We sell parts to pilots and clubs who build their own first-person-view filming quadcopters.
We need a frame for a 5-inch quadcopter, supplied without motors, propellers, boards, cameras or battery.

1. Volume: 300 frames a year.
2. Motors: four of size 2207, up to 29 mm across, at least 19 mm from base to propeller seat, each on four M3 screws on a 16 mm circle. Propellers are 127 mm.
3. Each motor pulls up to 15 N. The finished craft weighs about 750 g. At full thrust no motor may rise more than 1 mm against the body.
4. Seen from above, propellers clear each other and every raised part of the frame by 5 mm.
5. A side knock against a wall or post must meet the frame before a motor.
6. Size: at most 230 mm wide, 200 mm long and 50 mm high. Mass: at most 130 g.
7. Flight boards: 30.5 or 20 mm square, M3, up to 44 x 45.6 mm and 10 mm tall over their nuts.
8. Video transmitter: 25.5 or 20 mm square, M2, with cooling air.
9. Battery: a six-cell pack up to 320 g on two straps 20 x 1.5 mm. No screw may damage it. Its XT60 plug is held on the frame and takes a 45 N pull.
10. Nose camera: 20 mm wide, up to 15 g, two M2 holes 16 mm apart in each side, tilting from level to 35 degrees up.
11. Action camera: up to 160 g, on the usual two-finger M5 hinge. It must come off, leaving a 30.5 mm square of M3 threads for other payloads.
12. Radio: a positioning module 18 x 18 x 6 mm with open sky above it, and two receiver antennas, 2.2 mm thick, at least 30 degrees apart.
13. The frame stands on a bench with the pack off. Builders reach the boards with hex keys only.

---

**Loads and propeller spacing**

1. *Load cases.* Four motors give 60 N. On 0.75 kg that is 80 m/s², or 8 g. The pack then pulls with 25 N, the action camera with 13 N and the nose camera with 1.2 N. Unplugging adds a separate 45 N.

2. *Motor places.* Motors stand at (±85, ±67.6) mm. Fore and aft they are 135.2 apart, which leaves 8.2 between 127 mm propellers. Across, 170 leaves a lane of 43. The nose camera and its two cheeks take 29 of it, so 7 remains each side.

**A deep arm from thin sheet**

3. *Flat arm or I-beam.* From the inner web screw to the motor is 68.6 mm. A flat arm 10 wide and 3.5 thick has a second moment of 36 mm⁴. At 7 GPa it rises 15 x 68.6³ / (3 x 7,000 x 36) = 6.4 mm, so it fails. At 7 thick it would rise 0.8 mm, but the arms would weigh twice as much. I split the same 3.5 into flanges of 2 and 1.5 mm, 15 apart. That gives 15 x 20 / 35 x 16.75² = 2,405 mm⁴ and 0.10 mm.

4. *Continuous plates or bolted arms.* Separate arms are easier to replace, but their joint would sit where the moment peaks, at 15 x 68.6 = 1,029 N mm. Two X-shaped plates run through instead. The price is that a broken arm costs a whole plate.

5. *Material.* In phenolic laminate the arm's own rise is 0.10 + 0.26 = 0.36 mm of the 1 mm allowed (see 7), before body flex and joint slip. It also insulates, so it neither screens the antennas nor shorts a solder joint. Carbon laminate is stiffer but conducts. The same outlines suit it if gyro noise ever calls for it. I allow 50 MPa in the phenolic. The upper flange carries 1,029 / 16.75 = 61 N. At the countersunk inner screw it keeps 8.2 mm², so it sees 7.5 MPa.

6. *Webs.* Trussed webs 2 mm thick stand on edge between the plates and carry the shear. Tabs locate them. A 2 mm edge can't hold an M3 thread, so nuts sit in T-slots. One lower tab is 2 mm off its upper partner, differently at front and rear, so a web fits only upright and at its own end.

7. *Motor seat.* The motor stands on the bottom plate, 15.6 mm beyond the web's end. At the web's end the plate is 15.4 wide: 15 x 15.6 / (15.4 x 2² / 6) = 23 MPa if it works alone, with 0.26 mm of rise. A ring of the top plate, 30.6 inside and 38 outside, surrounds the motor on two posts. It stands 4.5 beyond a 29 mm motor. A pad just big enough for the motor's screws would leave the motor outermost.

**Boards and pack share 15 mm of height**

8. *Stack.* Thin nuts leave about 12 mm under the payload's press nuts. The rear webs start 30.5 from the centre, which leaves 46.5 between them for the 44 mm board. Starting at 28 like the front ones, they would leave 42.6. Motor wires run beside the webs, with 4 mm of flange each side.

9. *Pack underneath.* On top it would take the place of the action camera and the module. Cameras ahead of centre give 160 x 46.4 + 15 x 82.8 = 8,670 g mm. A pack centred 27 mm aft balances that, so the straps cross at 6 and 38 mm aft. Screws over the pack are countersunk, and a 2 mm rubber pad holds the pack clear of their heads.

10. *Plug.* Its holder slides over both tail posts. A rib in the plug's grip recess takes the pull: 45 / (8.6 x 0.6) = 8.7 MPa. A cable tie keeps the plug down on the rib.

**Two cameras and the radio parts**

11. *Nose camera.* Each cheek has a pivot hole and a 42 degree arc slot. It is pushed over a nose post and keyed into the bottom plate.

12. *Action camera.* Three prongs take its two fingers, and an M5 screw clamps them. At 0.8 N m the screw pulls 0.8 / (0.2 x 0.005) = 800 N. Even if 600 N of that went into bending the prongs, the rest, on four faces at 5 mm radius and friction 0.2, would hold 0.8 N m. With its centre 30 mm above the hinge, the camera asks 13 x 30 = 0.39 N m. The mount uses two nose posts and the front pair of payload nuts.

13. *Radio.* The module snaps into an open-topped pocket. Antenna tubes on the side rails lean 20 degrees out and 22 back, so they stand 37 degrees apart.

**Making 300 a year**

- Plates and webs: routed from sheet. Slots get corner reliefs because a cutter leaves no square corner. Plates are turned over once for the lead-ins.
- Cheeks, pocket, antenna holders, plug holder and feet: PETG filament prints. This volume doesn't justify moulds.
- Action camera mount: PA12 powder print, because its prongs bend as they clamp and could part a filament print's layers.
- Battery pad: cut from self-adhesive rubber sheet.
- Bought: aluminium standoffs (eight M2, four M3), stainless screws and nuts, knurled press nuts, cable ties and the XT60 plug.

**From bottom plate to pad**

1. Put the stack screws up through the bottom plate and run on their thin nuts.
2. Glue four nuts into each web, stand the webs in their slots and drive the lower screws.
3. Screw on the ring posts, then the body posts.
4. Push on the cheeks, then the plug holder with its plug tied in.
5. Fit press nuts, pocket and antenna holders to the top plate. Lower it and drive its screws.
6. Fit the action camera mount and hinge screw, then glue on feet and pad.

Use threadlocker on the M2 and M3 screws, with M3 at 0.3 N m, but only 0.12 N m into the web nuts. To reach the boards, a builder takes off the propellers, because the rings must lift over the motors, and then 20 screws from above. That is slow, but each screw ties the arms or posts together.

**Check against the brief**

1. Volume: met; nothing needs a mould.
2. Motors: met. A 19 mm motor puts the propeller only 2.3 over the screw heads, so shorter ones won't do.
3. Thrust: 0.36 mm by the sums above; body flex and joint slip to be tested. I estimate that the top plate reaches 50 MPa at 19 N a motor, a thin margin over 15. At 0.3 N m the nut shoulders would see 500 N. A nut's bevelled face may be only 4.6 mm across and then bears on 2.1 mm², which makes 238 MPa; phenolic sheet crushes on edge at roughly 150. Hence the lower torque there: 0.12 / (0.2 x 0.003) = 200 N, or 95 MPa. That is still over my 50 for flight loads, but less torque would cost grip: two screws hold 2 x 200 x 0.2 = 80 N against the flange's 61, and the joints may slip sooner. Test the top plate, the nut shoulders and these joints first.
4. Propellers: met, 7 mm at the cheeks.
5. Side knock: met for a wall or post; ring strength to be tested. A thin branch between the plates can still reach a motor.
6. Size: met, 208 x 179 x 42.3 mm. Mass: an estimated 117 g as drawn, but not yet shown for the finished frame. The skid plate under 13 brings it to about 125 g, which leaves 5 g for the separate rings' joints; their mass has to be worked out, and the whole weighed.
7. Boards: met, about 12 mm, so only low stacks fit. With 20 mm boards only 14.5 lies between the nuts, so the front strap must go through the side windows and over the top plate.
8. Transmitter: both patterns met, over a 16 x 21 vent; cooling to be tested.
9. Pack: strap slots met; screw heads met, 1.8 mm clear; 25 N on the plate and the 45 N pull to be tested.
10. Nose camera: met, 42 degrees.
11. Action camera: hinge and thread square met; 13 N on the top plate to be tested. Its view is probably clear of the nose only from 10 degrees up; to be tested.
12. Radio: met, 37 degrees and an open window. The PETG snap is stiff, an estimated 15 to 30 N to pull the module out; to be tested.
13. Bench: met. Hex keys only: missed, because the propellers must come off first and their nuts need a spanner. The rings must become separate pieces that stay on while the top plate lifts between the blades; their joint has to be worked out and knock-tested. With the pack on, the craft rests on the pack, because the feet are only 3.5 high. A stone could pierce a cell and start a fire, so a stiff skid plate must be strapped under the pack, within the 13 g left for it and the ring joints, and drop-tested. In phenolic, 75 x 38 x 2 mm would weigh 8 g; the outline has to be worked out on real packs, and the thickness by the drops.

The model that follows has neither the separate rings nor the skid plate yet. Both hold up its release.

design.py (build123d, millimetres) builds the pieces and their assembly, and ends with product, the parts list, where each made piece names the folder of its shop programs.

FILE: design.py
"""5-inch I-beam quadcopter frame, as sold: without motors, propellers or electronics.


The battery straps, motor screws and the stack's upper nuts come loose with the kit, and are fitted with the builder's own parts."""

import math

from build123d import *


# Heights
FOOT_H = 3.5
BOTTOM_T = 2
GAP = 15  # clear height between the plates
TOP_T = 1.5
Z_FLOOR = FOOT_H + BOTTOM_T  # upper face of the bottom plate
Z_ROOF = Z_FLOOR + GAP  # lower face of the top plate
Z_DECK = Z_ROOF + TOP_T  # upper face of the top plate

# Holes for M2 and M3; countersunk heads to DIN 7991
M2_CLEAR, M2_SINK = 2.2, 4
M3_CLEAR, M3_SINK = 3.4, 6
HEAD_RIM = 0.2  # of a countersunk head; it stands proud, so that the top plate keeps a land under the cone
M2_PRINTED, M3_PRINTED, PRINT_PLAY = 2.4, 3.6, 0.2  # holes and play a side in printed pieces
RELIEF_R = 0.6  # lets a square corner into a routed one
LEAD_IN, SLOT_LEAD_IN = 0.4, 0.3  # on tabs and printed seats, and on the plates' inner faces

# Arms; places along an arm count from the frame's centre
ARM_ANGLE = 38.5  # from the cross axis
ARM_W = 10
WIDTH = 208  # over the rings
RING_ID, RING_OD = 30.6, 38  # clears a motor of 29
MOTOR_AT = (WIDTH - RING_OD) / 2 / math.cos(math.radians(ARM_ANGLE))
STATIONS = (40, 87)  # the screws that clamp a web
RING_BLEND_R = 26
POST_CIRCLE_R, POST_ANGLE = 18, 72  # two posts a ring, either side of the arm's line
LUG_R, LUG_BLEND_R = 3, 4
PAD_FLARE, PAD_FLARE_R = 40, 50
PAD_LOBE_R, PAD_LOBE_ANGLE, PAD_HOLLOW_R = 12, 26, 14
MOTOR_PCD, MOTOR_HOLE, MOTOR_RELIEF = 16, 3.2, 6.2  # 2207 motor base: 16 x 16 set as a cross, M3
MOTOR_CLOCK = -25

# Body outline, alike on both plates
NOSE_POST, NOSE_R, NOSE_SLANT = (10.2, -57.8), 3.8, 31
NOTCH_SLANT, NOTCH_R = 33, 10
TAIL_POST, TAIL_R, TAIL_SLANT = (12, 53.4), 3.6, 30.5
NOSE_STRUT_W, TAIL_STRUT_W = 4.2, 3
CROTCH_R, WAIST_R = 9, 12
RAIL_IN, RAIL_OUT = 31.5, 36  # the side rails between front and rear arms
SIDE_WINDOW_X, SIDE_WINDOW_R = 22, (4, 2.5)
SPINE_X, WINDOW_R = 15.5, 1.5  # inner edge and corners of the triangular windows

# Top plate
PAYLOAD_PITCH = 30.5  # payload square, M3 press nuts
PRESS_NUT_HOLE = 4.2  # KF2-M3 broaching nut, whose knurl of 4.7 cuts into the laminate

# Bottom plate
STACK_Y, STACK_PITCHES = 6, (30.5, 20)  # flight controller stack, M3
VIDEO_Y, VIDEO_PITCHES = -35.5, (25.5, 20)  # video transmitter, M2
VIDEO_VENT = (16, 21)
# Two straps 20 x 1.5: one under the stack, one behind it, so that the pack balances the cameras and clears the transmitter's vent
STRAP_SLOT, FRONT_STRAP = (3, 22), (16.5, STACK_Y)
REAR_STRAP, STRAP_ROOM = (14, 38), 2.5  # and the height that is kept free for it
TIE_SLOT = (3.5, 2)
VIDEO_TIE, CAPACITOR_TIE = (5, -18), (20.5, 34)  # a pair of slots each; the capacitor's tie goes round the tail's edge
PAD_Y, PAD_SIZE, PAD_T, PAD_R = 19, (24, 62), 2, 2  # battery pad
PAD_NOTCH = 7  # at the screws of the smaller stack

# Webs; x runs along the arm from midway between the stations
WEB_T = 2
WEB_START, WEB_END = 28, 93
REAR_WEB_START = 30.5  # cut back to leave 46.5 between the rear webs, for a speed controller of 44 x 45.6
WEB_AT = sum(STATIONS) / 2
CHORD, STRUT_W, TRUSS_L, TRUSS_R = 2.3, 2.5, 34, 0.8
DIAGONAL = 41
TAB_L, TAB_OFF = 4.2, 6  # tabs stand beside the screws
TABS = (STATIONS[0] - TAB_OFF, STATIONS[0] + TAB_OFF, STATIONS[1] - TAB_OFF)
TAB_KEY = 2  # one lower tab is so far off the upper one: a web fits only upright, and only at its own end of the frame
FRONT_TABS, REAR_TABS = (TABS[0], TABS[1], TABS[2] - TAB_KEY), (TABS[0], TABS[1] + TAB_KEY, TABS[2])
TAB_PLAY, TAB_SHORT = 0.25, 0.2  # in its slot, and under the plate's outer face; the sheet is 0.16 thicker or thinner
SHANK_SLOTS = (6.4, 5.4)  # their depths from below and from above, 0.6 and more past the screws' tips
SHOULDER, NUT_SLOT = 1.8, (5.55, 2.5)  # takes an ISO 4032 M3 nut
WEB_RELIEF_R = 0.4  # leaves each flank 1.6 of the nut's height to bear on

# Posts and feet
RING_POST_D, BODY_POST_D = 4, 5  # plain round standoffs, threaded right through
M2, M3 = (2, 0.4), (3, 0.5)  # diameter and pitch
POST_CHAMFER = 0.2
SLEEVE_BORE = BODY_POST_D + 0.2  # a printed sleeve is pushed over its post by hand
FOOT_D, FOOT_TIP_D, FOOT_RIBS, FOOT_RIB_R = 7.1, 6.2, 14, 0.5
FOOT_BORE = 4.1  # over the head of an ISO 4762 M2 screw, which bears on the plate itself

# Camera cheeks; y counts from the nose post, z from the bottom plate
CAMERA_W = 20  # digital video camera, 20 wide, M2 side holes 16 apart
CAMERA_HOLES = 16
SLEEVE_R = 4.3
SLEEVE_H = GAP - PRINT_PLAY  # shut in between the plates, which clamp the post and not the plastic
KEY_AT, KEY, KEY_PLAY = (-1, 4.7), (4, 1.6), 0.15  # under a heel behind the sleeve; it stands in a slot of the bottom plate
HEEL_H, HEEL_SLANT = 4, 45
CHEEK_SIDE = [(0, 0, 0), (0, SLEEVE_H, 0), (-SLEEVE_R, SLEEVE_H, 0), (-19.5, 25.7, 2), (-28, 25.7, 1), (-33, 14, 14), (-33, 5, 10), (-31, 0, 0.5)]
CAMERA_PIVOT, CAMERA_TILT = (-25, 4.2), 42
CAMERA_HEAD_W, CAMERA_HEAD_DEEP = 4.2, 2

# Action camera mount; z counts from the top plate. GoPro hinge: 3 mm prong, 3.2 mm gaps, M5 screw
MOUNT_T, MOUNT_LUG_R, MOUNT_EDGE, MOUNT_LEDGE = 3, 3.8, 0.5, 0.8
MOUNT_FORK_Y, MOUNT_FORK_SLANT = -35, 22
HINGE_Y, HINGE_Z, HINGE_HOLE = -46.4, 13, 5.5
PRONG_R, PRONG_T, PRONG_GAP, PRONG_X = 7.3, 3, 3.2, 9.7
PRONG_FRONT_LEAN, PRONG_REAR_LEAN, PRONG_ROOT_R = 4, 18, 9
PRONG_TOE_R, PRONG_GAP_R = 2.5, 1.2
FLARE_LEAN, FLARE_Z, FLARE_R = 42, 9.5, 9
HINGE_NUT_AF, HINGE_NUT_T = 8, 4  # DIN 934 M5
HINGE_NUT_MOUTH = 10.2
HINGE_NUT_X = PRONG_T / 2 + PRONG_GAP + 1.2  # its pocket's floor
HINGE_NUT_GRIP = 0.2
SPOT_D = 7.4

# Positioning module pocket: takes an 18 x 18 x 6 module
POCKET_Y, POCKET = 32, (20.6, 21, 10)
POCKET_FLOOR, POCKET_ROOM = 1, (18.4, 19.6, 7.3)
POCKET_WINDOW, POCKET_EDGE = (12.2, 16.5), 1.5
LEAF_L, LEAF_T, LEAF_GAP = 8, 0.9, 0.5
BARB_W, BARB_H, BARB_RAMP, NUB_H = 5, 0.4, 1.1, 0.2  # the leaf's barb over the ledges, and a nub under each lip
POCKET_TIE_Y, POCKET_TIE_X = 32.5, 6

# Antenna holders, tied under the side rails
TIE_W, TIE_T, TIE_HEAD = 2.5, 1, (5, 4.7, 3.6)  # cable tie 2.5 x 100, for the pocket and the plug
RAIL_TIE_W, RAIL_TIE_T, RAIL_TIE_HEAD = 1.8, 0.8, (3.3, 3.2, 2.4)  # cable tie 1.8 x 71
SADDLE_W, SADDLE_L, SADDLE_T = 6, 18, 2  # flush with the rail outside, with a lip inside; 13 mm stay free under it for a USB plug
SADDLE_X, SADDLE_TIE_Y = RAIL_OUT - SADDLE_W / 2, 6
TUBE_BACK = 1.6
TUBE_OD, TUBE_L = 5, 13.2
TUBE_ID = 2.6  # for a receiver's antenna
TUBE_ROOT, TUBE_LEAN_OUT, TUBE_LEAN_BACK = (3.8, -1.3), 20, 22
RAIL_X, RAIL_W = (RAIL_IN + RAIL_OUT) / 2, RAIL_OUT - RAIL_IN

# Battery plug and its holder, on the tail posts; y counts from the posts
PLUG = (15.7, 16, 8.1)  # XT60 male
PLUG_KEY, PLUG_PITCH, PLUG_GRIP = 2.6, 7.2, (9, 5, 0.6)
PLUG_CUP_D, PLUG_CUP_L, PLUG_MOUTH = 4.4, 4.5, 7.8
HOLDER_R, HOLDER_REAR, HOLDER_H = 4, 5.5, 12
HOLDER_WALL, HOLDER_SEAT, PLUG_TIE_Y = 1.6, 5.4, -7
PLUG_Y, PLUG_Z = HOLDER_REAR - PLUG[1] / 2, HOLDER_SEAT + PLUG[2] / 2
PLUG_TIE_Z, TIE_WINDOW_H = PLUG_Z - HOLDER_WALL / 2, 3.5  # the middle of the tie's head, and the window before it


def polar(r, angle):
    return r * math.cos(math.radians(angle)), r * math.sin(math.radians(angle))


def edge(facing, through=(0, 0), out=0):
    """A straight edge that faces that way, so far out from a point."""
    nx, ny = polar(1, facing)
    return nx, ny, nx * through[0] + ny * through[1] + out


def corner(a, b, radius=0):
    """Where two edges meet, with the corner's radius."""
    cross = a[0] * b[1] - a[1] * b[0]
    return (a[2] * b[1] - a[1] * b[2]) / cross, (a[0] * b[2] - a[2] * b[0]) / cross, radius


def mirrored(corners):
    return [(-x, *rest) for x, *rest in reversed(corners) if abs(x) > 1e-6]


def rounded(corners):
    """An outline through corners (x, y, radius)."""
    with BuildSketch() as outline:
        Polygon(*[(x, y) for x, y, _ in corners], align=None)
        for x, y, radius in corners:
            if radius:
                fillet(outline.vertices().sort_by_distance((x, y, 0))[0], radius)
    return outline.sketch


def square(pitch, y=0):
    return [(i * pitch / 2, y + j * pitch / 2) for i in (-1, 1) for j in (-1, 1)]


def pair(place):
    return [(-place[0], place[1]), place]


# Each arm's heading, and its hand: +1 where its left side looks toward the nose or tail
ARMS = [(ARM_ANGLE, 1), (180 - ARM_ANGLE, -1), (180 + ARM_ANGLE, 1), (-ARM_ANGLE, -1)]


def round_motors(r, angle):
    """The same place at each of the four motors, mirrored from arm to arm."""
    return [tuple(a + b for a, b in zip(polar(MOTOR_AT, way), polar(r, way + hand * angle))) for way, hand in ARMS]


MOTORS = round_motors(0, 0)
MOTOR_SCREWS = [p for k in range(4) for p in round_motors(MOTOR_PCD / 2, MOTOR_CLOCK + 90 * k)]
FOOT_POSTS, SIDE_POSTS = round_motors(POST_CIRCLE_R, POST_ANGLE), round_motors(POST_CIRCLE_R, -POST_ANGLE)
NOSE_POSTS, TAIL_POSTS = pair(NOSE_POST), pair(TAIL_POST)
WEB_SCREWS = [polar(at, way) for way, _ in ARMS for at in STATIONS]
UPPER_TABS, LOWER_TABS = [TABS] * len(ARMS), [REAR_TABS, REAR_TABS, FRONT_TABS, FRONT_TABS]  # arm by arm
TAB_SLOT = (TAB_L + TAB_PLAY, WEB_T + TAB_PLAY)
TAB_RELIEFS = [(i * (TAB_SLOT[0] / 2 - RELIEF_R * 2 / 3), j * (TAB_SLOT[1] / 2 - RELIEF_R * 2 / 3)) for i in (-1, 1) for j in (-1, 1)]
PRESS_NUTS = square(PAYLOAD_PITCH)
MOUNT_REAR = (PAYLOAD_PITCH / 2, -PAYLOAD_PITCH / 2)
STACK_SCREWS, SMALL_STACK = (square(pitch, STACK_Y) for pitch in STACK_PITCHES)
VIDEO_HOLES = [p for pitch in VIDEO_PITCHES for p in square(pitch, VIDEO_Y)]
KEY_SLOTS = pair((NOSE_POST[0] + KEY_AT[0], NOSE_POST[1] + KEY_AT[1]))
POCKET_TIE_SLOTS = pair((POCKET_TIE_X + TIE_SLOT[1] / 2, POCKET_TIE_Y))

# Edges of the left half
CENTRE_LINE = edge(0)
REAR_ARM_BACK, REAR_ARM_SIDE = (edge(ARM_ANGLE + turn, out=ARM_W / 2) for turn in (90, -90))
FRONT_ARM_SIDE, FRONT_ARM_FRONT = (edge(-ARM_ANGLE + turn, out=ARM_W / 2) for turn in (90, -90))
NOSE_STRUT_IN = edge(-NOSE_SLANT, NOSE_POST, NOSE_R - NOSE_STRUT_W)
TAIL_STRUT_IN = edge(TAIL_SLANT, TAIL_POST, TAIL_R - TAIL_STRUT_W)


def body_outline():
    """The X between nose and tail, with the arms as far as the webs' middles."""
    nose, notch = edge(-NOSE_SLANT, NOSE_POST, NOSE_R), edge(-90 - NOTCH_SLANT, NOSE_POST, NOSE_R)
    tail, back = edge(TAIL_SLANT, TAIL_POST, TAIL_R), edge(90, TAIL_POST, TAIL_R)
    rail, front_end, rear_end = edge(0, out=RAIL_OUT), edge(-ARM_ANGLE, out=WEB_AT), edge(ARM_ANGLE, out=WEB_AT)
    half = [
        corner(CENTRE_LINE, notch, NOTCH_R), corner(notch, nose, NOSE_R), corner(nose, FRONT_ARM_FRONT, CROTCH_R),
        corner(FRONT_ARM_FRONT, front_end), corner(front_end, FRONT_ARM_SIDE), corner(FRONT_ARM_SIDE, rail, WAIST_R),
        corner(rail, REAR_ARM_SIDE, WAIST_R), corner(REAR_ARM_SIDE, rear_end), corner(rear_end, REAR_ARM_BACK),
        corner(REAR_ARM_BACK, tail, CROTCH_R), corner(tail, back, TAIL_R)]
    return rounded(half + mirrored(half))


def ring_end():
    """An arm of the top plate, along x, about its motor."""
    with BuildSketch() as end:
        Circle(RING_OD / 2)
        Rectangle(MOTOR_AT - WEB_AT + 1, ARM_W, align=(Align.MAX, Align.CENTER))
        fillet(end.vertices().filter_by_position(Axis.X, -RING_OD / 2, 0), RING_BLEND_R)
        with Locations(*[Pos(*polar(POST_CIRCLE_R, angle)) * Rot(0, 0, angle + 180) for angle in (POST_ANGLE, -POST_ANGLE)]):
            Circle(LUG_R)
        fillet([v for v in end.vertices() if v.X > 0 and abs(v.Y) > ARM_W and abs(math.hypot(v.X, v.Y) - RING_OD / 2) < 0.01], LUG_BLEND_R)
    return end.sketch


def pad_end():
    """An arm of the bottom plate, along x, about its motor."""
    post = polar(POST_CIRCLE_R, POST_ANGLE)
    root, side = edge(0, out=WEB_AT - MOTOR_AT - 1), edge(90, out=ARM_W / 2)
    flare, tip, lobe = edge(90 + PAD_FLARE, post, LUG_R), edge(0, post, LUG_R), edge(PAD_LOBE_ANGLE, out=PAD_LOBE_R)
    half = [corner(tip, lobe, PAD_HOLLOW_R), corner(flare, tip, LUG_R), corner(side, flare, PAD_FLARE_R), corner(root, side)]
    return rounded([corner(lobe, edge(90), PAD_LOBE_R), *half, *[(x, -y, r) for x, y, r in reversed(half)]])


def plate_outline(arm_end):
    with BuildSketch() as outline:
        add(body_outline())
        with Locations(*[Pos(*motor) * Rot(0, 0, way) for motor, (way, _) in zip(MOTORS, ARMS)]):
            add(arm_end)
    return outline.sketch


def plate_windows(*more):
    """Side window and nose triangle, on both sides."""
    inner, outer, spine = (edge(0, out=x) for x in (SIDE_WINDOW_X, RAIL_IN, SPINE_X))
    side = [corner(inner, FRONT_ARM_SIDE, SIDE_WINDOW_R[0]), corner(FRONT_ARM_SIDE, outer, SIDE_WINDOW_R[1]),
            corner(outer, REAR_ARM_SIDE, SIDE_WINDOW_R[1]), corner(REAR_ARM_SIDE, inner, SIDE_WINDOW_R[0])]
    nose = [corner(spine, NOSE_STRUT_IN, WINDOW_R), corner(NOSE_STRUT_IN, FRONT_ARM_FRONT, WINDOW_R), corner(FRONT_ARM_FRONT, spine, WINDOW_R)]
    with BuildSketch() as windows:
        for corners in (side, nose, *more):
            add(rounded(corners))
            add(rounded(mirrored(corners)))
    return windows.sketch


def top_windows():
    spine = edge(0, out=SPINE_X)
    with BuildSketch() as windows:
        add(plate_windows([corner(spine, REAR_ARM_BACK, WINDOW_R), corner(REAR_ARM_BACK, TAIL_STRUT_IN, WINDOW_R), corner(TAIL_STRUT_IN, spine, WINDOW_R)]))
        with Locations(*MOTORS):
            Circle(RING_ID / 2)
    return windows.sketch


def bottom_windows():
    with BuildSketch() as windows:
        add(plate_windows())
        with Locations((0, VIDEO_Y)):
            SlotOverall(VIDEO_VENT[1], VIDEO_VENT[0], rotation=90)
        with Locations(*pair(FRONT_STRAP), *pair(REAR_STRAP)):
            SlotOverall(STRAP_SLOT[1], STRAP_SLOT[0], rotation=90)
        with Locations(*MOTORS):
            Circle(MOTOR_RELIEF / 2)
    return windows.sketch


def tab_places(tabs):
    return [Pos(*polar(at, way)) * Rot(0, 0, way) for (way, _), row in zip(ARMS, tabs) for at in row]


def tab_slot():
    with BuildSketch() as slot:
        Rectangle(*TAB_SLOT)
    return slot.sketch


def tab_slots(tabs):
    with BuildSketch() as slots:
        with Locations(*tab_places(tabs)):
            add(tab_slot())
            with Locations(*TAB_RELIEFS):
                Circle(RELIEF_R)
    return slots.sketch


def slot_mouths(tabs, z):
    """The tab slots at the wide end of their lead-in."""
    with BuildSketch(Plane.XY.offset(z)) as mouths:
        with Locations(*tab_places(tabs)):
            RectangleRounded(*[size + 2 * SLOT_LEAD_IN for size in TAB_SLOT], 2 * LEAD_IN)
    return mouths.sketch


def key_slots():
    with BuildSketch() as slots:
        with Locations(*KEY_SLOTS):
            SlotOverall(*[size + 2 * KEY_PLAY for size in KEY])
    return slots.sketch


def tie_slots(places, rotation=0):
    with BuildSketch() as slots:
        with Locations(*places):
            RectangleRounded(*TIE_SLOT, RELIEF_R, rotation=rotation)
    return slots.sketch


def bottom_tie_slots():
    with BuildSketch() as slots:
        add(tie_slots(pair(VIDEO_TIE)))
        for place, side in zip(pair(CAPACITOR_TIE), (-1, 1)):
            add(tie_slots([place], 90 + side * TAIL_SLANT))
    return slots.sketch


def make_top_plate():
    with BuildPart() as plate:
        with BuildSketch():
            add(plate_outline(ring_end()))
            add(top_windows(), mode=Mode.SUBTRACT)
            add(tab_slots(UPPER_TABS), mode=Mode.SUBTRACT)
            add(tie_slots(POCKET_TIE_SLOTS, 90), mode=Mode.SUBTRACT)
        extrude(amount=TOP_T)
        extrude(slot_mouths(UPPER_TABS, 0), amount=SLOT_LEAD_IN, taper=45, mode=Mode.SUBTRACT)
        with Locations(Plane.XY.offset(TOP_T)):
            with Locations(*WEB_SCREWS, *TAIL_POSTS):
                CounterSinkHole(M3_CLEAR / 2, M3_SINK / 2, counter_sink_angle=90)
            with Locations(*FOOT_POSTS, *SIDE_POSTS):
                CounterSinkHole(M2_CLEAR / 2, M2_SINK / 2, counter_sink_angle=90)
            with Locations(*NOSE_POSTS):
                Hole(M3_CLEAR / 2)
        with Locations(Rot(0, 180, 0)), Locations(*PRESS_NUTS):
            CounterSinkHole(PRESS_NUT_HOLE / 2, PRESS_NUT_HOLE / 2 + SLOT_LEAD_IN, counter_sink_angle=90)
    return plate.part


def make_bottom_plate():
    with BuildPart() as plate:
        with BuildSketch():
            add(plate_outline(pad_end()))
            add(bottom_windows(), mode=Mode.SUBTRACT)
            add(tab_slots(LOWER_TABS), mode=Mode.SUBTRACT)
            add(key_slots(), mode=Mode.SUBTRACT)
            add(bottom_tie_slots(), mode=Mode.SUBTRACT)
        extrude(amount=BOTTOM_T)
        extrude(slot_mouths(LOWER_TABS, BOTTOM_T), amount=-SLOT_LEAD_IN, taper=45, mode=Mode.SUBTRACT)
        with Locations(Rot(0, 180, 0)):  # countersunk from below, so that no head meets the pack
            with Locations(*WEB_SCREWS, *NOSE_POSTS, *TAIL_POSTS, *STACK_SCREWS, *SMALL_STACK):
                CounterSinkHole(M3_CLEAR / 2, M3_SINK / 2, counter_sink_angle=90)
            with Locations(*SIDE_POSTS, *VIDEO_HOLES):
                CounterSinkHole(M2_CLEAR / 2, M2_SINK / 2, counter_sink_angle=90)
        with Locations(*MOTOR_SCREWS):
            Hole(MOTOR_HOLE / 2)
        with Locations(*FOOT_POSTS):
            Hole(M2_CLEAR / 2)
    return plate.part


def web_outline(start, lower_tabs):
    """The web with its tabs and T-slots; y = 0 stands on the bottom plate."""
    with BuildSketch() as outline:
        with Locations((start - WEB_AT, 0)):
            Rectangle(WEB_END - start, GAP, align=Align.MIN)
        with Locations(*[(at - WEB_AT, 0) for at in lower_tabs]):
            Rectangle(TAB_L, BOTTOM_T - TAB_SHORT, align=(Align.CENTER, Align.MAX))
        with Locations(*[(at - WEB_AT, GAP) for at in TABS]):
            Rectangle(TAB_L, TOP_T - TAB_SHORT, align=(Align.CENTER, Align.MIN))
        levels = outline.vertices().group_by(Axis.Y)
        chamfer(levels[0] + levels[-1], LEAD_IN)
        for y, way, deep in zip((0, GAP), (1, -1), SHANK_SLOTS):
            with Locations(*[(at - WEB_AT, y + way * deep / 2) for at in STATIONS]):
                Rectangle(M3_CLEAR, deep, mode=Mode.SUBTRACT)
            with Locations(*[(at - WEB_AT, y + way * (SHOULDER + NUT_SLOT[1] / 2)) for at in STATIONS]):
                Rectangle(*NUT_SLOT, mode=Mode.SUBTRACT)
    return outline.sketch


def web_reliefs(lower_tabs):
    """At the tabs' roots and the nut slots' corners; those of a nut slot spare its shoulders, and its far ones the flanks."""
    places, r = [], WEB_RELIEF_R
    for y, way, tabs in ((0, 1, lower_tabs), (GAP, -1, TABS)):
        for side in (-1, 1):
            places += [(at - WEB_AT + side * (TAB_L / 2 + r * 2 / 3), y - way * r * 2 / 3) for at in tabs]
            places += [(at - WEB_AT + side * NUT_SLOT[0] / 2, y + way * (SHOULDER + r)) for at in STATIONS]
            places += [(at - WEB_AT + side * (NUT_SLOT[0] / 2 - r), y + way * (SHOULDER + NUT_SLOT[1])) for at in STATIONS]
    return places


def web_windows():
    low, high, post, end = edge(90, out=CHORD), edge(90, out=GAP - CHORD), edge(0, out=STRUT_W / 2), edge(0, out=TRUSS_L / 2)
    over = edge(90 - DIAGONAL, (TRUSS_L / 2, CHORD))
    under = edge(90 - DIAGONAL, (TRUSS_L / 2, CHORD), -STRUT_W)
    with BuildSketch() as windows:
        for sides in ((post, low, under), (end, high, over)):
            corners = [corner(sides[k - 1], sides[k], TRUSS_R) for k in range(3)]
            add(rounded(corners))
            add(rounded(mirrored(corners)))
    return windows.sketch


def truss(start, lower_tabs):
    with BuildPart() as web:
        with BuildSketch():
            add(web_outline(start, lower_tabs))
            add(web_windows(), mode=Mode.SUBTRACT)
            with Locations(*web_reliefs(lower_tabs)):
                Circle(WEB_RELIEF_R, mode=Mode.SUBTRACT)
        extrude(amount=WEB_T / 2, both=True)
    return web.part


def make_web():
    """Of a front arm."""
    return truss(WEB_START, FRONT_TABS)


def make_rear_web():
    return truss(REAR_WEB_START, REAR_TABS)


UP, DOWN = (Align.CENTER, Align.CENTER, Align.MIN), (Align.CENTER, Align.CENTER, Align.MAX)


def make_foot():
    """Stuck under the plate, round a post screw's head, which takes its side load."""
    with BuildPart() as foot:
        Cone(FOOT_TIP_D / 2, FOOT_D / 2, FOOT_H, align=UP)
        lean = math.degrees(math.atan((FOOT_D - FOOT_TIP_D) / 2 / FOOT_H))
        with PolarLocations(FOOT_TIP_D / 2 - FOOT_RIB_R * 0.6, FOOT_RIBS):
            with Locations(Rot(0, lean, 0)):
                Cylinder(FOOT_RIB_R, 3 * FOOT_H)
        Box(2 * FOOT_D, 2 * FOOT_D, FOOT_H, align=UP, mode=Mode.INTERSECT)
        with Locations((0, 0, FOOT_H)):
            CounterSinkHole(FOOT_BORE / 2, FOOT_BORE / 2 + SLOT_LEAD_IN, counter_sink_angle=90)
    return foot.part


def make_left_cheek():
    """On the +x side; its origin is the foot of its post, and its key keeps it from swinging.

    The camera's screws draw the cheeks in by their play: that presses each sleeve on its post, and squares both."""
    inner = CAMERA_W / 2 + PRINT_PLAY - NOSE_POST[0]
    flank, back, side = edge(HEEL_SLANT, out=SLEEVE_R), edge(90, KEY_AT, KEY[1] / 2), edge(180, KEY_AT, KEY[0] / 2)
    with BuildPart() as cheek:
        with BuildSketch(Plane.YZ.offset(inner)):
            add(rounded(CHEEK_SIDE))
        extrude(amount=SLEEVE_R - inner)
        Cylinder(SLEEVE_R, SLEEVE_H, align=UP)
        extrude(rounded([(*polar(SLEEVE_R, HEEL_SLANT), 0), corner(flank, back), corner(back, side), corner(side, edge(90))]), amount=HEEL_H)
        with BuildSketch(), Locations(KEY_AT):
            SlotOverall(*KEY)
        extrude(amount=TAB_SHORT - BOTTOM_T)
        chamfer(cheek.edges().group_by(Axis.Z)[0], LEAD_IN)
        with Locations(Rot(180, 0, 0)):
            CounterSinkHole(SLEEVE_BORE / 2, SLEEVE_BORE / 2 + LEAD_IN, counter_sink_angle=90)
        for width, deep in ((M2_PRINTED, SLEEVE_R - inner), (CAMERA_HEAD_W, CAMERA_HEAD_DEEP)):
            with BuildSketch(Plane.YZ.offset(SLEEVE_R)):
                with Locations(CAMERA_PIVOT):
                    Circle(width / 2)
                with BuildLine(mode=Mode.PRIVATE):
                    track = CenterArc(CAMERA_PIVOT, CAMERA_HOLES, 90, -CAMERA_TILT)
                SlotArc(track, width)
            extrude(amount=-deep, mode=Mode.SUBTRACT)
    return cheek.part


def make_right_cheek():
    with BuildPart() as cheek:
        add(mirror(make_left_cheek(), Plane.YZ, mode=Mode.PRIVATE))
    return cheek.part


def mount_plan(lug_r):
    """A fork from the nose posts back to the front pair of press nuts."""
    splay = math.degrees(math.atan2(MOUNT_REAR[0] - NOSE_POST[0], MOUNT_REAR[1] - NOSE_POST[1]))
    notch, side = edge(-90 - NOTCH_SLANT, NOSE_POST, lug_r), edge(-splay, NOSE_POST, lug_r)
    leg, fork = edge(180 - MOUNT_FORK_SLANT, MOUNT_REAR, lug_r), edge(90, (0, MOUNT_FORK_Y), lug_r)
    half = [corner(CENTRE_LINE, notch, NOTCH_R + NOSE_R - lug_r), corner(notch, side, lug_r), corner(side, leg, lug_r), corner(leg, fork, lug_r)]
    return rounded(half + mirrored(half))


def make_action_mount():
    axis, sole, shelf, toe = (HINGE_Y, HINGE_Z), edge(90), edge(90, out=MOUNT_T), edge(0, out=NOSE_POST[1])
    front, rear = edge(180 - PRONG_FRONT_LEAN, axis, PRONG_R), edge(PRONG_REAR_LEAN, axis, PRONG_R)
    flank, flare = edge(0, out=PRONG_X), edge(FLARE_LEAN, (PRONG_X, FLARE_Z))
    with BuildPart() as mount:
        with BuildSketch(Plane.YZ):  # the prongs from the side
            add(rounded([corner(toe, shelf), corner(toe, sole), (0, 0, 0), (0, MOUNT_T, 0), corner(shelf, rear, PRONG_ROOT_R),
                         corner(rear, front, PRONG_R), corner(front, shelf, PRONG_TOE_R)]))
        extrude(amount=PAYLOAD_PITCH, both=True)
        with BuildSketch(Plane.XZ):  # the outer ones flare into the base
            half = [corner(flare, sole), corner(flare, flank, FLARE_R), (PRONG_X, HINGE_Z + 2 * PRONG_R, 0)]
            add(rounded(half + mirrored(half)))
        extrude(amount=-2 * NOSE_POST[1], mode=Mode.INTERSECT)
        extrude(mount_plan(MOUNT_LUG_R - MOUNT_LEDGE), amount=HINGE_Z + 2 * PRONG_R, mode=Mode.INTERSECT)
        with BuildPart() as base:
            extrude(mount_plan(MOUNT_LUG_R), amount=MOUNT_T)
            chamfer(base.edges().group_by(Axis.Z)[-1], MOUNT_EDGE)
        with BuildSketch(Plane.XZ.offset(-HINGE_Y)), Locations(*pair(((PRONG_T + PRONG_GAP) / 2, MOUNT_T))):  # the gaps
            RectangleRounded(PRONG_GAP, 3 * PRONG_R, PRONG_GAP_R, align=(Align.CENTER, Align.MIN))
        extrude(amount=3 * PRONG_R, both=True, mode=Mode.SUBTRACT)
        with Locations(*[(x, y, MOUNT_T) for x, y in NOSE_POSTS + pair(MOUNT_REAR)]):
            Cylinder(SPOT_D / 2, HINGE_Z + PRONG_R, align=UP, mode=Mode.SUBTRACT)
            Hole(M3_PRINTED / 2)
        with BuildSketch(Plane.YZ), Locations(axis):
            Circle(HINGE_HOLE / 2)
        extrude(amount=PAYLOAD_PITCH, both=True, mode=Mode.SUBTRACT)
        with BuildSketch(Plane.YZ.offset(HINGE_NUT_X)), Locations(axis):  # holds the nut
            RegularPolygon((HINGE_NUT_AF - HINGE_NUT_GRIP) / 2, 6, major_radius=False, rotation=30)
        extrude(amount=PRONG_X, mode=Mode.SUBTRACT)
        with Locations(Plane.YZ.offset(PRONG_X)), Locations(axis):  # and its round mouth leads it in
            Cone(HINGE_HOLE / 2, HINGE_NUT_MOUTH / 2, (HINGE_NUT_MOUTH - HINGE_HOLE) / 2, align=DOWN, mode=Mode.SUBTRACT)
            Cylinder(HINGE_NUT_MOUTH / 2, PRONG_X, align=UP, mode=Mode.SUBTRACT)
        with BuildSketch(Plane.YZ.offset(-PRONG_X)), Locations(axis):  # seat of the screw's head
            Circle(PRONG_R - 1)
        extrude(amount=-PRONG_X, mode=Mode.SUBTRACT)
    return mount.part


def make_module_pocket():
    """Open toward the nose; the module presses the leaf down, slides over the tie on two ledges, and snaps behind the barb."""
    mouth, ledge, lip, leaf = -POCKET[1] / 2, POCKET_FLOOR + TIE_T, POCKET_FLOOR + POCKET_ROOM[2], LEAF_GAP + LEAF_T
    with BuildPart() as pocket:
        Box(*POCKET, align=UP)
        fillet(pocket.edges().filter_by(Axis.Y).group_by(Axis.Z)[-1], POCKET_EDGE)
        with BuildSketch(Plane.YZ), Locations((mouth, 0)):  # the room over the leaf and the ledges, and the gap under the leaf
            Polygon((0, leaf), (LEAF_L - BARB_RAMP, leaf), (LEAF_L, ledge), (POCKET_ROOM[1], ledge), (POCKET_ROOM[1], lip),
                    (2 * BARB_RAMP, lip), (BARB_RAMP, lip - NUB_H), (0, lip), align=None)
            Polygon((0, 0), (LEAF_L + LEAF_GAP, 0), (LEAF_L, LEAF_GAP), (0, LEAF_GAP), align=None)
        extrude(amount=POCKET_ROOM[0] / 2, both=True, mode=Mode.SUBTRACT)
        with BuildSketch(Plane.YZ), Locations((mouth, 0)):  # between the ledges
            Polygon((0, leaf), (LEAF_L + LEAF_GAP, leaf), (LEAF_L + LEAF_T, POCKET_FLOOR), (POCKET_ROOM[1], POCKET_FLOOR), (POCKET_ROOM[1], ledge), (0, ledge), align=None)
        extrude(amount=POCKET_TIE_X + TIE_SLOT[1], both=True, mode=Mode.SUBTRACT)
        with BuildSketch(Plane.YZ), Locations((mouth, leaf)):  # the barb; its back slopes 45 degrees, so the module can be pulled out
            high = ledge + BARB_H - leaf
            Polygon((0, 0), (BARB_RAMP + high, 0), (BARB_RAMP, high), (0, high - BARB_RAMP * math.tan(math.radians(30))), align=None)
        extrude(amount=BARB_W / 2, both=True)
        with BuildSketch(Plane.XY.offset(POCKET[2])), Locations((0, -POCKET[1] / 2)):
            RectangleRounded(POCKET_WINDOW[0], 2 * POCKET_WINDOW[1], WINDOW_R)
        extrude(amount=-POCKET[2] / 2, mode=Mode.SUBTRACT)
        extrude(tie_slots([(x, y - POCKET_Y) for x, y in POCKET_TIE_SLOTS], 90), amount=POCKET_FLOOR, mode=Mode.SUBTRACT)
    return pocket.part


def make_left_antenna_holder():
    """On the +x side; its origin is under the middle of the rail."""
    channel = RAIL_W + 2 * PRINT_PLAY
    way = Vector(math.tan(math.radians(TUBE_LEAN_OUT)), math.tan(math.radians(TUBE_LEAN_BACK)), 1)
    root = Plane((*TUBE_ROOT, -SADDLE_T), z_dir=way)
    with BuildPart() as holder:
        with Locations(root.offset(TUBE_L)):
            Cylinder(TUBE_OD / 2, TUBE_L + TUBE_OD, align=DOWN)
        split(bisect_by=Plane.XY.offset(-SADDLE_T))
        with Locations((SADDLE_X - RAIL_X, 0, -SADDLE_T)):
            Box(SADDLE_W, SADDLE_L, SADDLE_T + TOP_T, align=UP)
        with Locations((0, 0, -SADDLE_T)):  # backs the tube, between the ties
            Box(channel / 2 + TUBE_BACK, 2 * SADDLE_TIE_Y - RAIL_TIE_HEAD[1] - 2 * PRINT_PLAY, SADDLE_T + TOP_T, align=(Align.MIN, Align.CENTER, Align.MIN))
        Box(channel, SADDLE_L, TUBE_L, align=UP, mode=Mode.SUBTRACT)
        with Locations(*[(SADDLE_X - RAIL_X, y, -SADDLE_T) for y in (-SADDLE_TIE_Y, SADDLE_TIE_Y)]):  # the ties lie flush underneath
            Box(SADDLE_W, RAIL_TIE_W + 2 * PRINT_PLAY, RAIL_TIE_T, align=UP, mode=Mode.SUBTRACT)
        with Locations(root):
            Hole(TUBE_ID / 2)
    return holder.part


def make_right_antenna_holder():
    with BuildPart() as holder:
        add(mirror(make_left_antenna_holder(), Plane.YZ, mode=Mode.PRIVATE))
    return holder.part


def make_plug_holder():
    """Slid over the tail posts and shut in by the plates. A rib in the plug's grip recess takes the pull, and a tie holds the plug down on it."""
    room = [size + 2 * PRINT_PLAY for size in PLUG]
    nose, tie_way, posts = PLUG_Y - room[1] / 2, room[0] + 2 * TIE_HEAD[2], pair((TAIL_POST[0], 0))
    with BuildPart() as holder:
        with BuildSketch():
            wings = [(TAIL_POST[0] + HOLDER_R, -HOLDER_R, HOLDER_R), (TAIL_POST[0] + HOLDER_R, HOLDER_REAR, HOLDER_R)]
            add(rounded(wings + mirrored(wings)))
        extrude(amount=HOLDER_H)
        with BuildSketch(Plane.XY.offset(STRAP_ROOM)):  # the rear strap runs under the cradle
            cradle = [(tie_way / 2 + HOLDER_WALL, nose - HOLDER_WALL, 1), (tie_way / 2 + HOLDER_WALL, 0, 0)]
            add(rounded(cradle + mirrored(cradle)))
        extrude(amount=HOLDER_H - STRAP_ROOM)
        with Locations(*posts):
            Cylinder(HOLDER_R, SLEEVE_H, align=UP)
        with Locations(Rot(180, 0, 0)), Locations(*posts):
            CounterSinkHole(SLEEVE_BORE / 2, SLEEVE_BORE / 2 + LEAD_IN, counter_sink_angle=90)
        with Locations((0, PLUG_Y, HOLDER_SEAT)):
            Box(*room[:2], GAP, align=UP, mode=Mode.SUBTRACT)
            Box(PLUG_GRIP[0] - 2 * PRINT_PLAY, PLUG_GRIP[1] - 2 * PRINT_PLAY, PLUG_GRIP[2], align=UP)
        with BuildSketch(Plane.XY.offset(HOLDER_H)) as mouth, Locations((0, PLUG_Y)):  # leads the plug in
            Rectangle(room[0] + 2 * LEAD_IN, room[1] + 2 * LEAD_IN)
        extrude(amount=-LEAD_IN, taper=45, mode=Mode.SUBTRACT)
        extrude(mouth.sketch, amount=GAP, mode=Mode.SUBTRACT)
        with Locations((0, nose, PLUG_Z - PLUG_CUP_D / 2 - 2 * PRINT_PLAY)):  # notch for the solder cups
            Box(PLUG_PITCH + PLUG_CUP_D + 4 * PRINT_PLAY, 4 * HOLDER_WALL, GAP, align=UP, mode=Mode.SUBTRACT)
        with BuildSketch(Plane.XZ.offset(-PLUG_TIE_Y)):  # the tie's way round the seat, with room for its head at the side
            Rectangle(tie_way, HOLDER_H, align=(Align.CENTER, Align.MIN))
            with Locations((0, HOLDER_SEAT - HOLDER_WALL)):
                Rectangle(PLUG[0], HOLDER_H, align=(Align.CENTER, Align.MIN), mode=Mode.SUBTRACT)
            with Locations((0, PLUG_TIE_Z)):  # the tie's tail leaves through the wall, and is pulled tight and cut outside it
                Rectangle(tie_way / 2 + HOLDER_WALL, TIE_WINDOW_H, align=(Align.MAX, Align.CENTER))
        extrude(amount=TIE_HEAD[1] / 2 + PRINT_PLAY, both=True, mode=Mode.SUBTRACT)
    return holder.part


def make_battery_pad():
    with BuildPart() as pad:
        with BuildSketch():
            RectangleRounded(*PAD_SIZE, PAD_R)
            with Locations(*[(x + math.copysign(PAD_NOTCH / 2, x), y - PAD_Y) for x, y in SMALL_STACK]):
                SlotCenterToCenter(PAD_NOTCH, PAD_NOTCH, mode=Mode.SUBTRACT)
        extrude(amount=PAD_T)
    return pad.part


# Bought parts

def make_battery_plug():
    """XT60 male, its mouth toward +y."""
    w, l, h = PLUG
    with BuildPart() as plug:
        with BuildSketch(Plane.XZ) as shell:
            Rectangle(w, h)
            chamfer(shell.vertices().group_by(Axis.X)[-1], PLUG_KEY)
        extrude(amount=l / 2, both=True)
        with BuildSketch(Plane.XZ.offset(-l / 2)):
            add(offset(shell.sketch_local, -0.8, mode=Mode.PRIVATE))
            with Locations(*pair((PLUG_PITCH / 2, 0))):
                Circle(1.75, mode=Mode.SUBTRACT)  # the pins
        extrude(amount=PLUG_MOUTH, mode=Mode.SUBTRACT)
        with Locations((0, 0, h / 2), (0, 0, -h / 2)):
            Box(PLUG_GRIP[0], PLUG_GRIP[1], 2 * PLUG_GRIP[2], mode=Mode.SUBTRACT)
        with BuildSketch(Plane.XZ.offset(l / 2)), Locations(*pair((PLUG_PITCH / 2, 0))):
            Circle(PLUG_CUP_D / 2)
            Circle(PLUG_CUP_D / 2 - 0.4, mode=Mode.SUBTRACT)
        extrude(amount=PLUG_CUP_L)
    return plug.part


def make_post(outside, d):
    with BuildPart() as post:
        Cylinder(outside / 2, GAP, align=UP)
        Hole(d / 2)
        chamfer(post.edges().filter_by(GeomType.CIRCLE), POST_CHAMFER)
    return post.part


def make_ring_post():
    return make_post(RING_POST_D, M2[0])


def make_body_post():
    return make_post(BODY_POST_D, M3[0])


def make_screw(d, length, head, key, key_deep):
    """A socket screw; head: its half section (r, z) from the shank up and in."""
    top = head[-1][1]
    with BuildPart() as screw:
        with BuildSketch(Plane.XZ):
            Polygon((0, top), (0, -length), (0.4 * d, -length), (d / 2, 0.1 * d - length), *head, align=None)
        revolve(axis=Axis.Z)
        with BuildSketch(Plane.XY.offset(top)):
            RegularPolygon(key / 2, 6, major_radius=False)
        extrude(amount=-key_deep, mode=Mode.SUBTRACT)
    return screw.part


def make_m3_countersunk(length):
    return make_screw(3, length, [(1.5, -1.7), (M3_SINK / 2, -HEAD_RIM), (M3_SINK / 2, 0)], 2, 1.2)


def make_m2_countersunk(length):
    return make_screw(2, length, [(1, -1.2), (M2_SINK / 2, -HEAD_RIM), (M2_SINK / 2, 0)], 1.3, 0.8)


def make_m3_flanged(length):
    return make_screw(3, length, [(1.5, 0), (3.45, 0), (3.45, 0.6), (2.6, 0.7), (2.35, 1.1), (1.9, 1.45), (1.3, 1.65)], 2, 1.1)


def make_foot_screw():
    return make_screw(2, 6, [(1, 0), (1.9, 0), (1.9, 1.8), (1.7, 2)], 1.5, 1)


def make_hinge_screw():
    return make_screw(5, 20, [(2.5, 0), (5.5, 0), (5.5, 1), (5, 1.5)], 3, 2)


def make_nut(d, flats, high):
    with BuildPart() as nut:
        with BuildSketch(Plane.XZ):
            tip, bevel = flats / math.sqrt(3), flats / 16
            Polygon((d / 2, 0), (flats / 2, 0), (tip + 0.1, bevel), (tip + 0.1, high - bevel), (flats / 2, high), (d / 2, high), align=None)
        revolve(axis=Axis.Z)
        with BuildSketch():
            RegularPolygon(flats / 2, 6, major_radius=False)
        extrude(amount=high, mode=Mode.INTERSECT)
    return nut.part


def make_press_nut():
    """Its knurled shank is drawn at the size of the hole."""
    with BuildPart() as nut:
        Cylinder(5.56 / 2, 1.5, align=UP)
        Cylinder(PRESS_NUT_HOLE / 2, 1.5, align=DOWN)
        Hole(1.5)
    return nut.part


def make_cable_tie(wide, high, band=TIE_W, thick=TIE_T, head=TIE_HEAD):
    """Drawn tight round a section of that size, its head toward -z and its tail cut off."""
    with BuildPart() as tie:
        with BuildSketch(Plane.XZ):
            RectangleRounded(wide + 2 * thick, high + 2 * thick, 1.5 * thick)
            Rectangle(wide, high, mode=Mode.SUBTRACT)
        extrude(amount=band / 2, both=True)
        with BuildSketch(Plane.XY.offset(-high / 2)):
            RectangleRounded(*head[:2], thick)
        extrude(amount=-head[2])
    return tie.part

if __name__ == "__main__":
    FLIP = Rot(180, 0, 0)
    HEAD_ABOVE, HEAD_BELOW = Pos(0, 0, Z_DECK + HEAD_RIM), Pos(0, 0, FOOT_H - HEAD_RIM) * FLIP
    webs = [Pos(*polar(WEB_AT, way), Z_FLOOR) * Rot(0, 0, way) * Rot(90, 0, 0) for way, _ in ARMS]
    stations = [Pos(*polar(at, way)) * Rot(0, 0, way + 90) for way, _ in ARMS for at in STATIONS]
    hinge = Pos(0, HINGE_Y, Z_DECK + HINGE_Z)
    web, rear_web, ring_post, body_post, foot = make_web(), make_rear_web(), make_ring_post(), make_body_post(), make_foot()
    m3x6, m3x8, m3x16, m2x6 = make_m3_countersunk(6), make_m3_countersunk(8), make_m3_countersunk(16), make_m2_countersunk(6)
    nut, thin_nut, press_nut, foot_screw = make_nut(3, 5.5, 2.4), make_nut(3, 5.5, 1.5), make_press_nut(), make_foot_screw()
    nose_screw, mount_screw = make_m3_flanged(10), make_m3_flanged(6)
    tied = SADDLE_T - RAIL_TIE_T + TOP_T
    rail_tie = make_cable_tie(tied, SADDLE_W, RAIL_TIE_W, RAIL_TIE_T, RAIL_TIE_HEAD)
    rail_ties = [Pos(side * SADDLE_X, y, Z_DECK - tied / 2) * Rot(0, -90 * side, 0) for side in (1, -1) for y in (-SADDLE_TIE_Y, SADDLE_TIE_Y)]
    assembly = Compound(children=[
        Pos(0, 0, FOOT_H) * make_bottom_plate(),  # Bottom plate-1
        Pos(0, 0, Z_ROOF) * make_top_plate(),  # Top plate-1
        *[place * web for place in webs[2:]],  # Web
        *[place * rear_web for place in webs[:2]],  # Rear web
        *[Pos(0, 0, Z_FLOOR + SHOULDER) * place * nut for place in stations],  # Web nut
        *[Pos(0, 0, Z_ROOF - SHOULDER) * place * FLIP * nut for place in stations],  # Web nut
        *[Pos(x, y) * HEAD_BELOW * m3x8 for x, y in WEB_SCREWS + NOSE_POSTS + TAIL_POSTS],  # Lower screw
        *[Pos(x, y) * HEAD_ABOVE * m3x6 for x, y in WEB_SCREWS + TAIL_POSTS],  # Upper screw
        *[Pos(x, y, Z_FLOOR) * ring_post for x, y in FOOT_POSTS + SIDE_POSTS],  # Ring post
        *[Pos(x, y, Z_FLOOR) * body_post for x, y in NOSE_POSTS + TAIL_POSTS],  # Body post
        *[Pos(x, y) * HEAD_BELOW * m2x6 for x, y in SIDE_POSTS],  # Post screw
        *[Pos(x, y) * HEAD_ABOVE * m2x6 for x, y in FOOT_POSTS + SIDE_POSTS],  # Post screw
        *[Pos(x, y, 0) * foot for x, y in FOOT_POSTS],  # Foot
        *[Pos(x, y, FOOT_H) * FLIP * foot_screw for x, y in FOOT_POSTS],  # Foot screw
        *[Pos(x, y) * HEAD_BELOW * m3x16 for x, y in STACK_SCREWS],  # Stack screw
        *[Pos(x, y, Z_FLOOR) * thin_nut for x, y in STACK_SCREWS],  # Stack nut
        *[Pos(x, y, Z_ROOF) * FLIP * press_nut for x, y in PRESS_NUTS],  # Press nut
        Pos(*NOSE_POSTS[1], Z_FLOOR) * make_left_cheek(),  # Left cheek-1
        Pos(*NOSE_POSTS[0], Z_FLOOR) * make_right_cheek(),  # Right cheek-1
        Pos(0, 0, Z_DECK) * make_action_mount(),  # Action camera mount-1
        *[Pos(x, y, Z_DECK + MOUNT_T) * nose_screw for x, y in NOSE_POSTS],  # Nose screw
        *[Pos(x, y, Z_DECK + MOUNT_T) * mount_screw for x, y in pair(MOUNT_REAR)],  # Mount screw
        hinge * Pos(-PRONG_X, 0, 0) * Rot(0, -90, 0) * make_hinge_screw(),  # Hinge screw-1
        hinge * Pos(HINGE_NUT_X, 0, 0) * Rot(0, 90, 0) * make_nut(5, HINGE_NUT_AF, HINGE_NUT_T),  # Hinge nut-1
        Pos(0, POCKET_Y, Z_DECK) * make_module_pocket(),  # Module pocket-1
        Pos(0, POCKET_TIE_Y, Z_ROOF + (TOP_T + POCKET_FLOOR) / 2) * make_cable_tie(2 * POCKET_TIE_X, TOP_T + POCKET_FLOOR),  # Pocket tie-1
        Pos(RAIL_X, 0, Z_ROOF) * make_left_antenna_holder(),  # Left antenna holder-1
        Pos(-RAIL_X, 0, Z_ROOF) * make_right_antenna_holder(),  # Right antenna holder-1
        *[place * rail_tie for place in rail_ties],  # Rail tie
        Pos(0, TAIL_POST[1], Z_FLOOR) * make_plug_holder(),  # Plug holder-1
        Pos(0, TAIL_POST[1] + PLUG_Y, Z_FLOOR + PLUG_Z) * make_battery_plug(),  # Battery plug-1
        Pos(0, TAIL_POST[1] + PLUG_TIE_Y, Z_FLOOR + PLUG_TIE_Z) * Rot(0, 90, 0) * make_cable_tie(PLUG[2] + HOLDER_WALL, PLUG[0]),  # Plug tie-1
        Pos(0, PAD_Y, FOOT_H - PAD_T) * make_battery_pad(),  # Battery pad-1
    ])

    def copies(name, first, last):
        return [f"{name}-{k}" for k in range(first, last + 1)]

    def screw(name, d, pitch, start, length):
        thread = {"male": True, "d": d, "pitch": pitch, "from": [0, 0, -start], "to": [0, 0, -length]}
        return {"bought": name, "material": "stainless steel 304", "finish": "stainless steel", "threads": [thread]}

    def tapped(name, d, pitch, start, end, material="stainless steel 304", finish="stainless steel"):
        thread = {"male": False, "d": d, "pitch": pitch, "from": [0, 0, start], "to": [0, 0, end]}
        return {"bought": name, "material": material, "finish": finish, "threads": [thread]}

    def carbon(folder):
        return {"folder": folder, "material": "phenolic laminate", "finish": "#333436 plastic"}

    def printed(folder, finish="#1d1d1f plastic"):
        return {"folder": folder, "material": "PETG", "finish": finish}

    def post(outside, d, pitch, grams):
        name = f"aluminium round standoff M{d} x {GAP}, threaded, outside {outside}, black anodised"
        return {**tapped(name, d, pitch, 0, GAP, "aluminium 6061-T6", "black anodised"), "grams": grams}

    def put(names, way, travel):
        return {"put": names, "from": list(way), "travel": travel}

    def web_nuts(arm):
        return [f"Web nut-{2 * arm + k}" for k in (1, 2, 9, 10)]

    WEBS = copies("Rear web", 1, 2) + copies("Web", 1, 2)  # arm by arm
    ABOVE, BELOW, SLATE = (0, 0, 1), (0, 0, -1), "#2c313a plastic"
    M3_HEAD, M2_HEAD = 1.7, 1.2
    TIE = {"bought": "cable tie 2.5 x 100, nylon, 80 N", "material": "pa66", "finish": "black plastic", "grams": 0.2, "flexible": True}
    HINGE_AT = [0, HINGE_Y, Z_DECK + HINGE_Z]
    HINGE_OUT = 25 * 360  # its whole length, at 0.8 a turn
    product = {
        "name": "KD5 5-inch I-beam quadcopter frame",
        "yearly": 300,
        "part_of": "5-inch FPV quadcopter",
        "pieces": {
            "Bottom plate": carbon("bottom_plate"),
            "Top plate": carbon("top_plate"),
            "Web": carbon("web"),
            "Rear web": carbon("rear_web"),
            "Foot": printed("foot"),
            "Left cheek": printed("left_cheek", SLATE),
            "Right cheek": printed("right_cheek", SLATE),
            "Action camera mount": {"folder": "action_mount", "material": "PA12", "finish": SLATE},
            "Module pocket": printed("module_pocket"),
            "Left antenna holder": printed("left_antenna_holder"),
            "Right antenna holder": printed("right_antenna_holder"),
            "Plug holder": printed("plug_holder"),
            "Battery pad": {"folder": "battery_pad", "material": "rubber", "finish": "black rubber"},
            "Ring post": post(RING_POST_D, *M2, 0.4),
            "Body post": post(BODY_POST_D, *M3, 0.6),
            "Upper screw": screw("countersunk socket screw DIN 7991 M3x6, A2", *M3, M3_HEAD, 6),
            "Lower screw": screw("countersunk socket screw DIN 7991 M3x8, A2", *M3, M3_HEAD, 8),
            "Stack screw": screw("countersunk socket screw DIN 7991 M3x16, A2", *M3, M3_HEAD, 16),
            "Post screw": screw("countersunk socket screw DIN 7991 M2x6, A2", *M2, M2_HEAD, 6),
            "Nose screw": screw("flanged button head socket screw ISO 7380-2 M3x10, A2", *M3, 0, 10),
            "Mount screw": screw("flanged button head socket screw ISO 7380-2 M3x6, A2", *M3, 0, 6),
            "Hinge screw": screw("wafer head socket screw M5x20, A2", 5, 0.8, 0, 20),
            "Foot screw": {"bought": "ISO4762 M2x6", "finish": "stainless steel"},
            "Web nut": {"bought": "ISO4032 M3", "finish": "stainless steel"},
            "Stack nut": {"bought": "ISO4035 M3", "finish": "stainless steel"},
            "Hinge nut": tapped("hexagon nut DIN 934 M5, A2", 5, 0.8, 0, HINGE_NUT_T),
            "Press nut": tapped("knurled broaching nut KF2-M3", *M3, -1.5, 1.5, "free-cutting steel 11SMnPb30", "zinc steel"),
            "Rail tie": {**TIE, "bought": "cable tie 1.8 x 71, nylon, 36 N", "grams": 0.1},
            "Pocket tie": TIE,
            "Plug tie": TIE,
            # Takes a six-cell pack, 22.2 V; the builder solders the speed controller's leads to its cups
            "Battery plug": {"bought": "XT60 male connector, 30 A steady, 60 A peak", "material": "nylon with gold-plated brass pins", "finish": "black plastic", "grams": 3.3},
        },
        "bodies": {"frame": ["Bottom plate-1"], "hinge screw": ["Hinge screw-1"]},
        "joins": [
            # Press nuts grip by their knurls, which are drawn as plain cylinders
            *[[name, "Top plate-1", "press"] for name in copies("Press nut", 1, 4)],
            # A drop of cyanoacrylate keeps each nut in its web while its screw is out; the shoulders and flanks take the load
            *[[name, WEBS[arm], "glue"] for arm in range(len(ARMS)) for name in web_nuts(arm)],
            *[[name, "Bottom plate-1", "glue"] for name in copies("Foot", 1, 4)],
            ["Hinge nut-1", "Action camera mount-1", "press"],
            ["Battery pad-1", "Bottom plate-1", "glue"],  # by the sheet's own adhesive backing
            *[["Plug tie-1", name, "tie"] for name in ("Battery plug-1", "Plug holder-1")],
            *[["Pocket tie-1", name, "tie"] for name in ("Module pocket-1", "Top plate-1")],
            *[[tie, name, "tie"] for tie in copies("Rail tie", 1, 2) for name in ("Left antenna holder-1", "Top plate-1")],
            *[[tie, name, "tie"] for tie in copies("Rail tie", 3, 4) for name in ("Right antenna holder-1", "Top plate-1")],
        ],
        # The frame has no driven axes. This screw is the axle of the action camera's tilt, and clamps it.
        "joints": [{"name": "camera clamp", "type": "screw", "on": "frame", "moves": "hinge screw", "at": HINGE_AT, "axis": [-1, 0, 0],
                    "pitch": 0.8, "range": [0, HINGE_OUT], "comes_out": True}],
        "order": [
            {"put": ["Bottom plate-1"]},
            put(copies("Stack screw", 1, 4), BELOW, 18),
            put(copies("Stack nut", 1, 4), ABOVE, 16),
            *[{"group": f"web {arm + 1}", "steps": [{"put": [WEBS[arm]]}, put(web_nuts(arm), (*polar(1, way + 90), 0), 6)]} for arm, (way, _) in enumerate(ARMS)],
            *[put([f"@web {arm + 1}"], ABOVE, 20) for arm in range(len(ARMS))],
            put(copies("Lower screw", 1, 8), BELOW, 10),
            put(copies("Ring post", 5, 8), ABOVE, 20),
            put(copies("Post screw", 1, 4), BELOW, 10),
            put(copies("Ring post", 1, 4), ABOVE, 20),
            put(copies("Foot screw", 1, 4), BELOW, 10),
            put(copies("Body post", 1, 4), ABOVE, 20),
            put(copies("Lower screw", 9, 12), BELOW, 10),
            put(["Left cheek-1", "Right cheek-1"], ABOVE, 20),
            {"group": "plug", "steps": [{"put": ["Plug holder-1"]}, put(["Battery plug-1"], ABOVE, 10), {"put": ["Plug tie-1"], "in_place": "tied"}]},
            put(["@plug"], ABOVE, 20),
            {"group": "top", "steps": [
                {"put": ["Top plate-1"]},
                put(copies("Press nut", 1, 4), BELOW, 6),
                put(["Module pocket-1"], ABOVE, 10),
                {"put": ["Pocket tie-1"], "in_place": "tied"},
                put(["Left antenna holder-1", "Right antenna holder-1"], BELOW, 18),
                {"put": copies("Rail tie", 1, 4), "in_place": "tied"}]},
            put(["@top"], ABOVE, 25),
            put(copies("Upper screw", 1, 10), ABOVE, 10),
            put(copies("Post screw", 5, 12), ABOVE, 10),
            {"group": "mount", "steps": [{"put": ["Action camera mount-1"]}, put(["Hinge nut-1"], (1, 0, 0), 12)]},
            put(["@mount"], ABOVE, 15),
            put(copies("Nose screw", 1, 2) + copies("Mount screw", 1, 2), ABOVE, 25),
            put(["Hinge screw-1"], (-1, 0, 0), 25),
            put(copies("Foot", 1, 4), BELOW, 8),
            put(["Battery pad-1"], BELOW, 8),
        ],
        "show": [{"move": {"camera clamp": HINGE_OUT}, "seconds": 3}, {"move": {"camera clamp": 0}, "seconds": 3}],
        "tools": [{"on": "Action camera mount-1", "at": HINGE_AT, "payload_kg": 0.16}],
        "spec": {
            "size": [WIDTH, 178, None],
            "grams": 117,
            "mates": [["Top plate-1", "holes 30.5"], ["Bottom plate-1", "holes 30.5"], ["Bottom plate-1", "holes 25.5"], ["Bottom plate-1", "holes 20"]],
            "loads": [
                *[{"on": "Bottom plate-1", "newtons": 15, "way": [0, 0, 1], "at": [*motor, Z_FLOOR]} for motor in MOTORS],  # full thrust of a 2207 motor
                {"on": "Battery plug-1", "newtons": 45, "way": [0, 1, 0], "at": [0, TAIL_POST[1] + HOLDER_REAR, Z_FLOOR + PLUG_Z]},  # unplugging the pack
            ],
        },
        "carries": [{"on": ["Action camera mount-1"], "newtons": 13}, {"on": ["Bottom plate-1"], "newtons": 25}],  # a 160 g camera and a 320 g pack at 8 g
    }
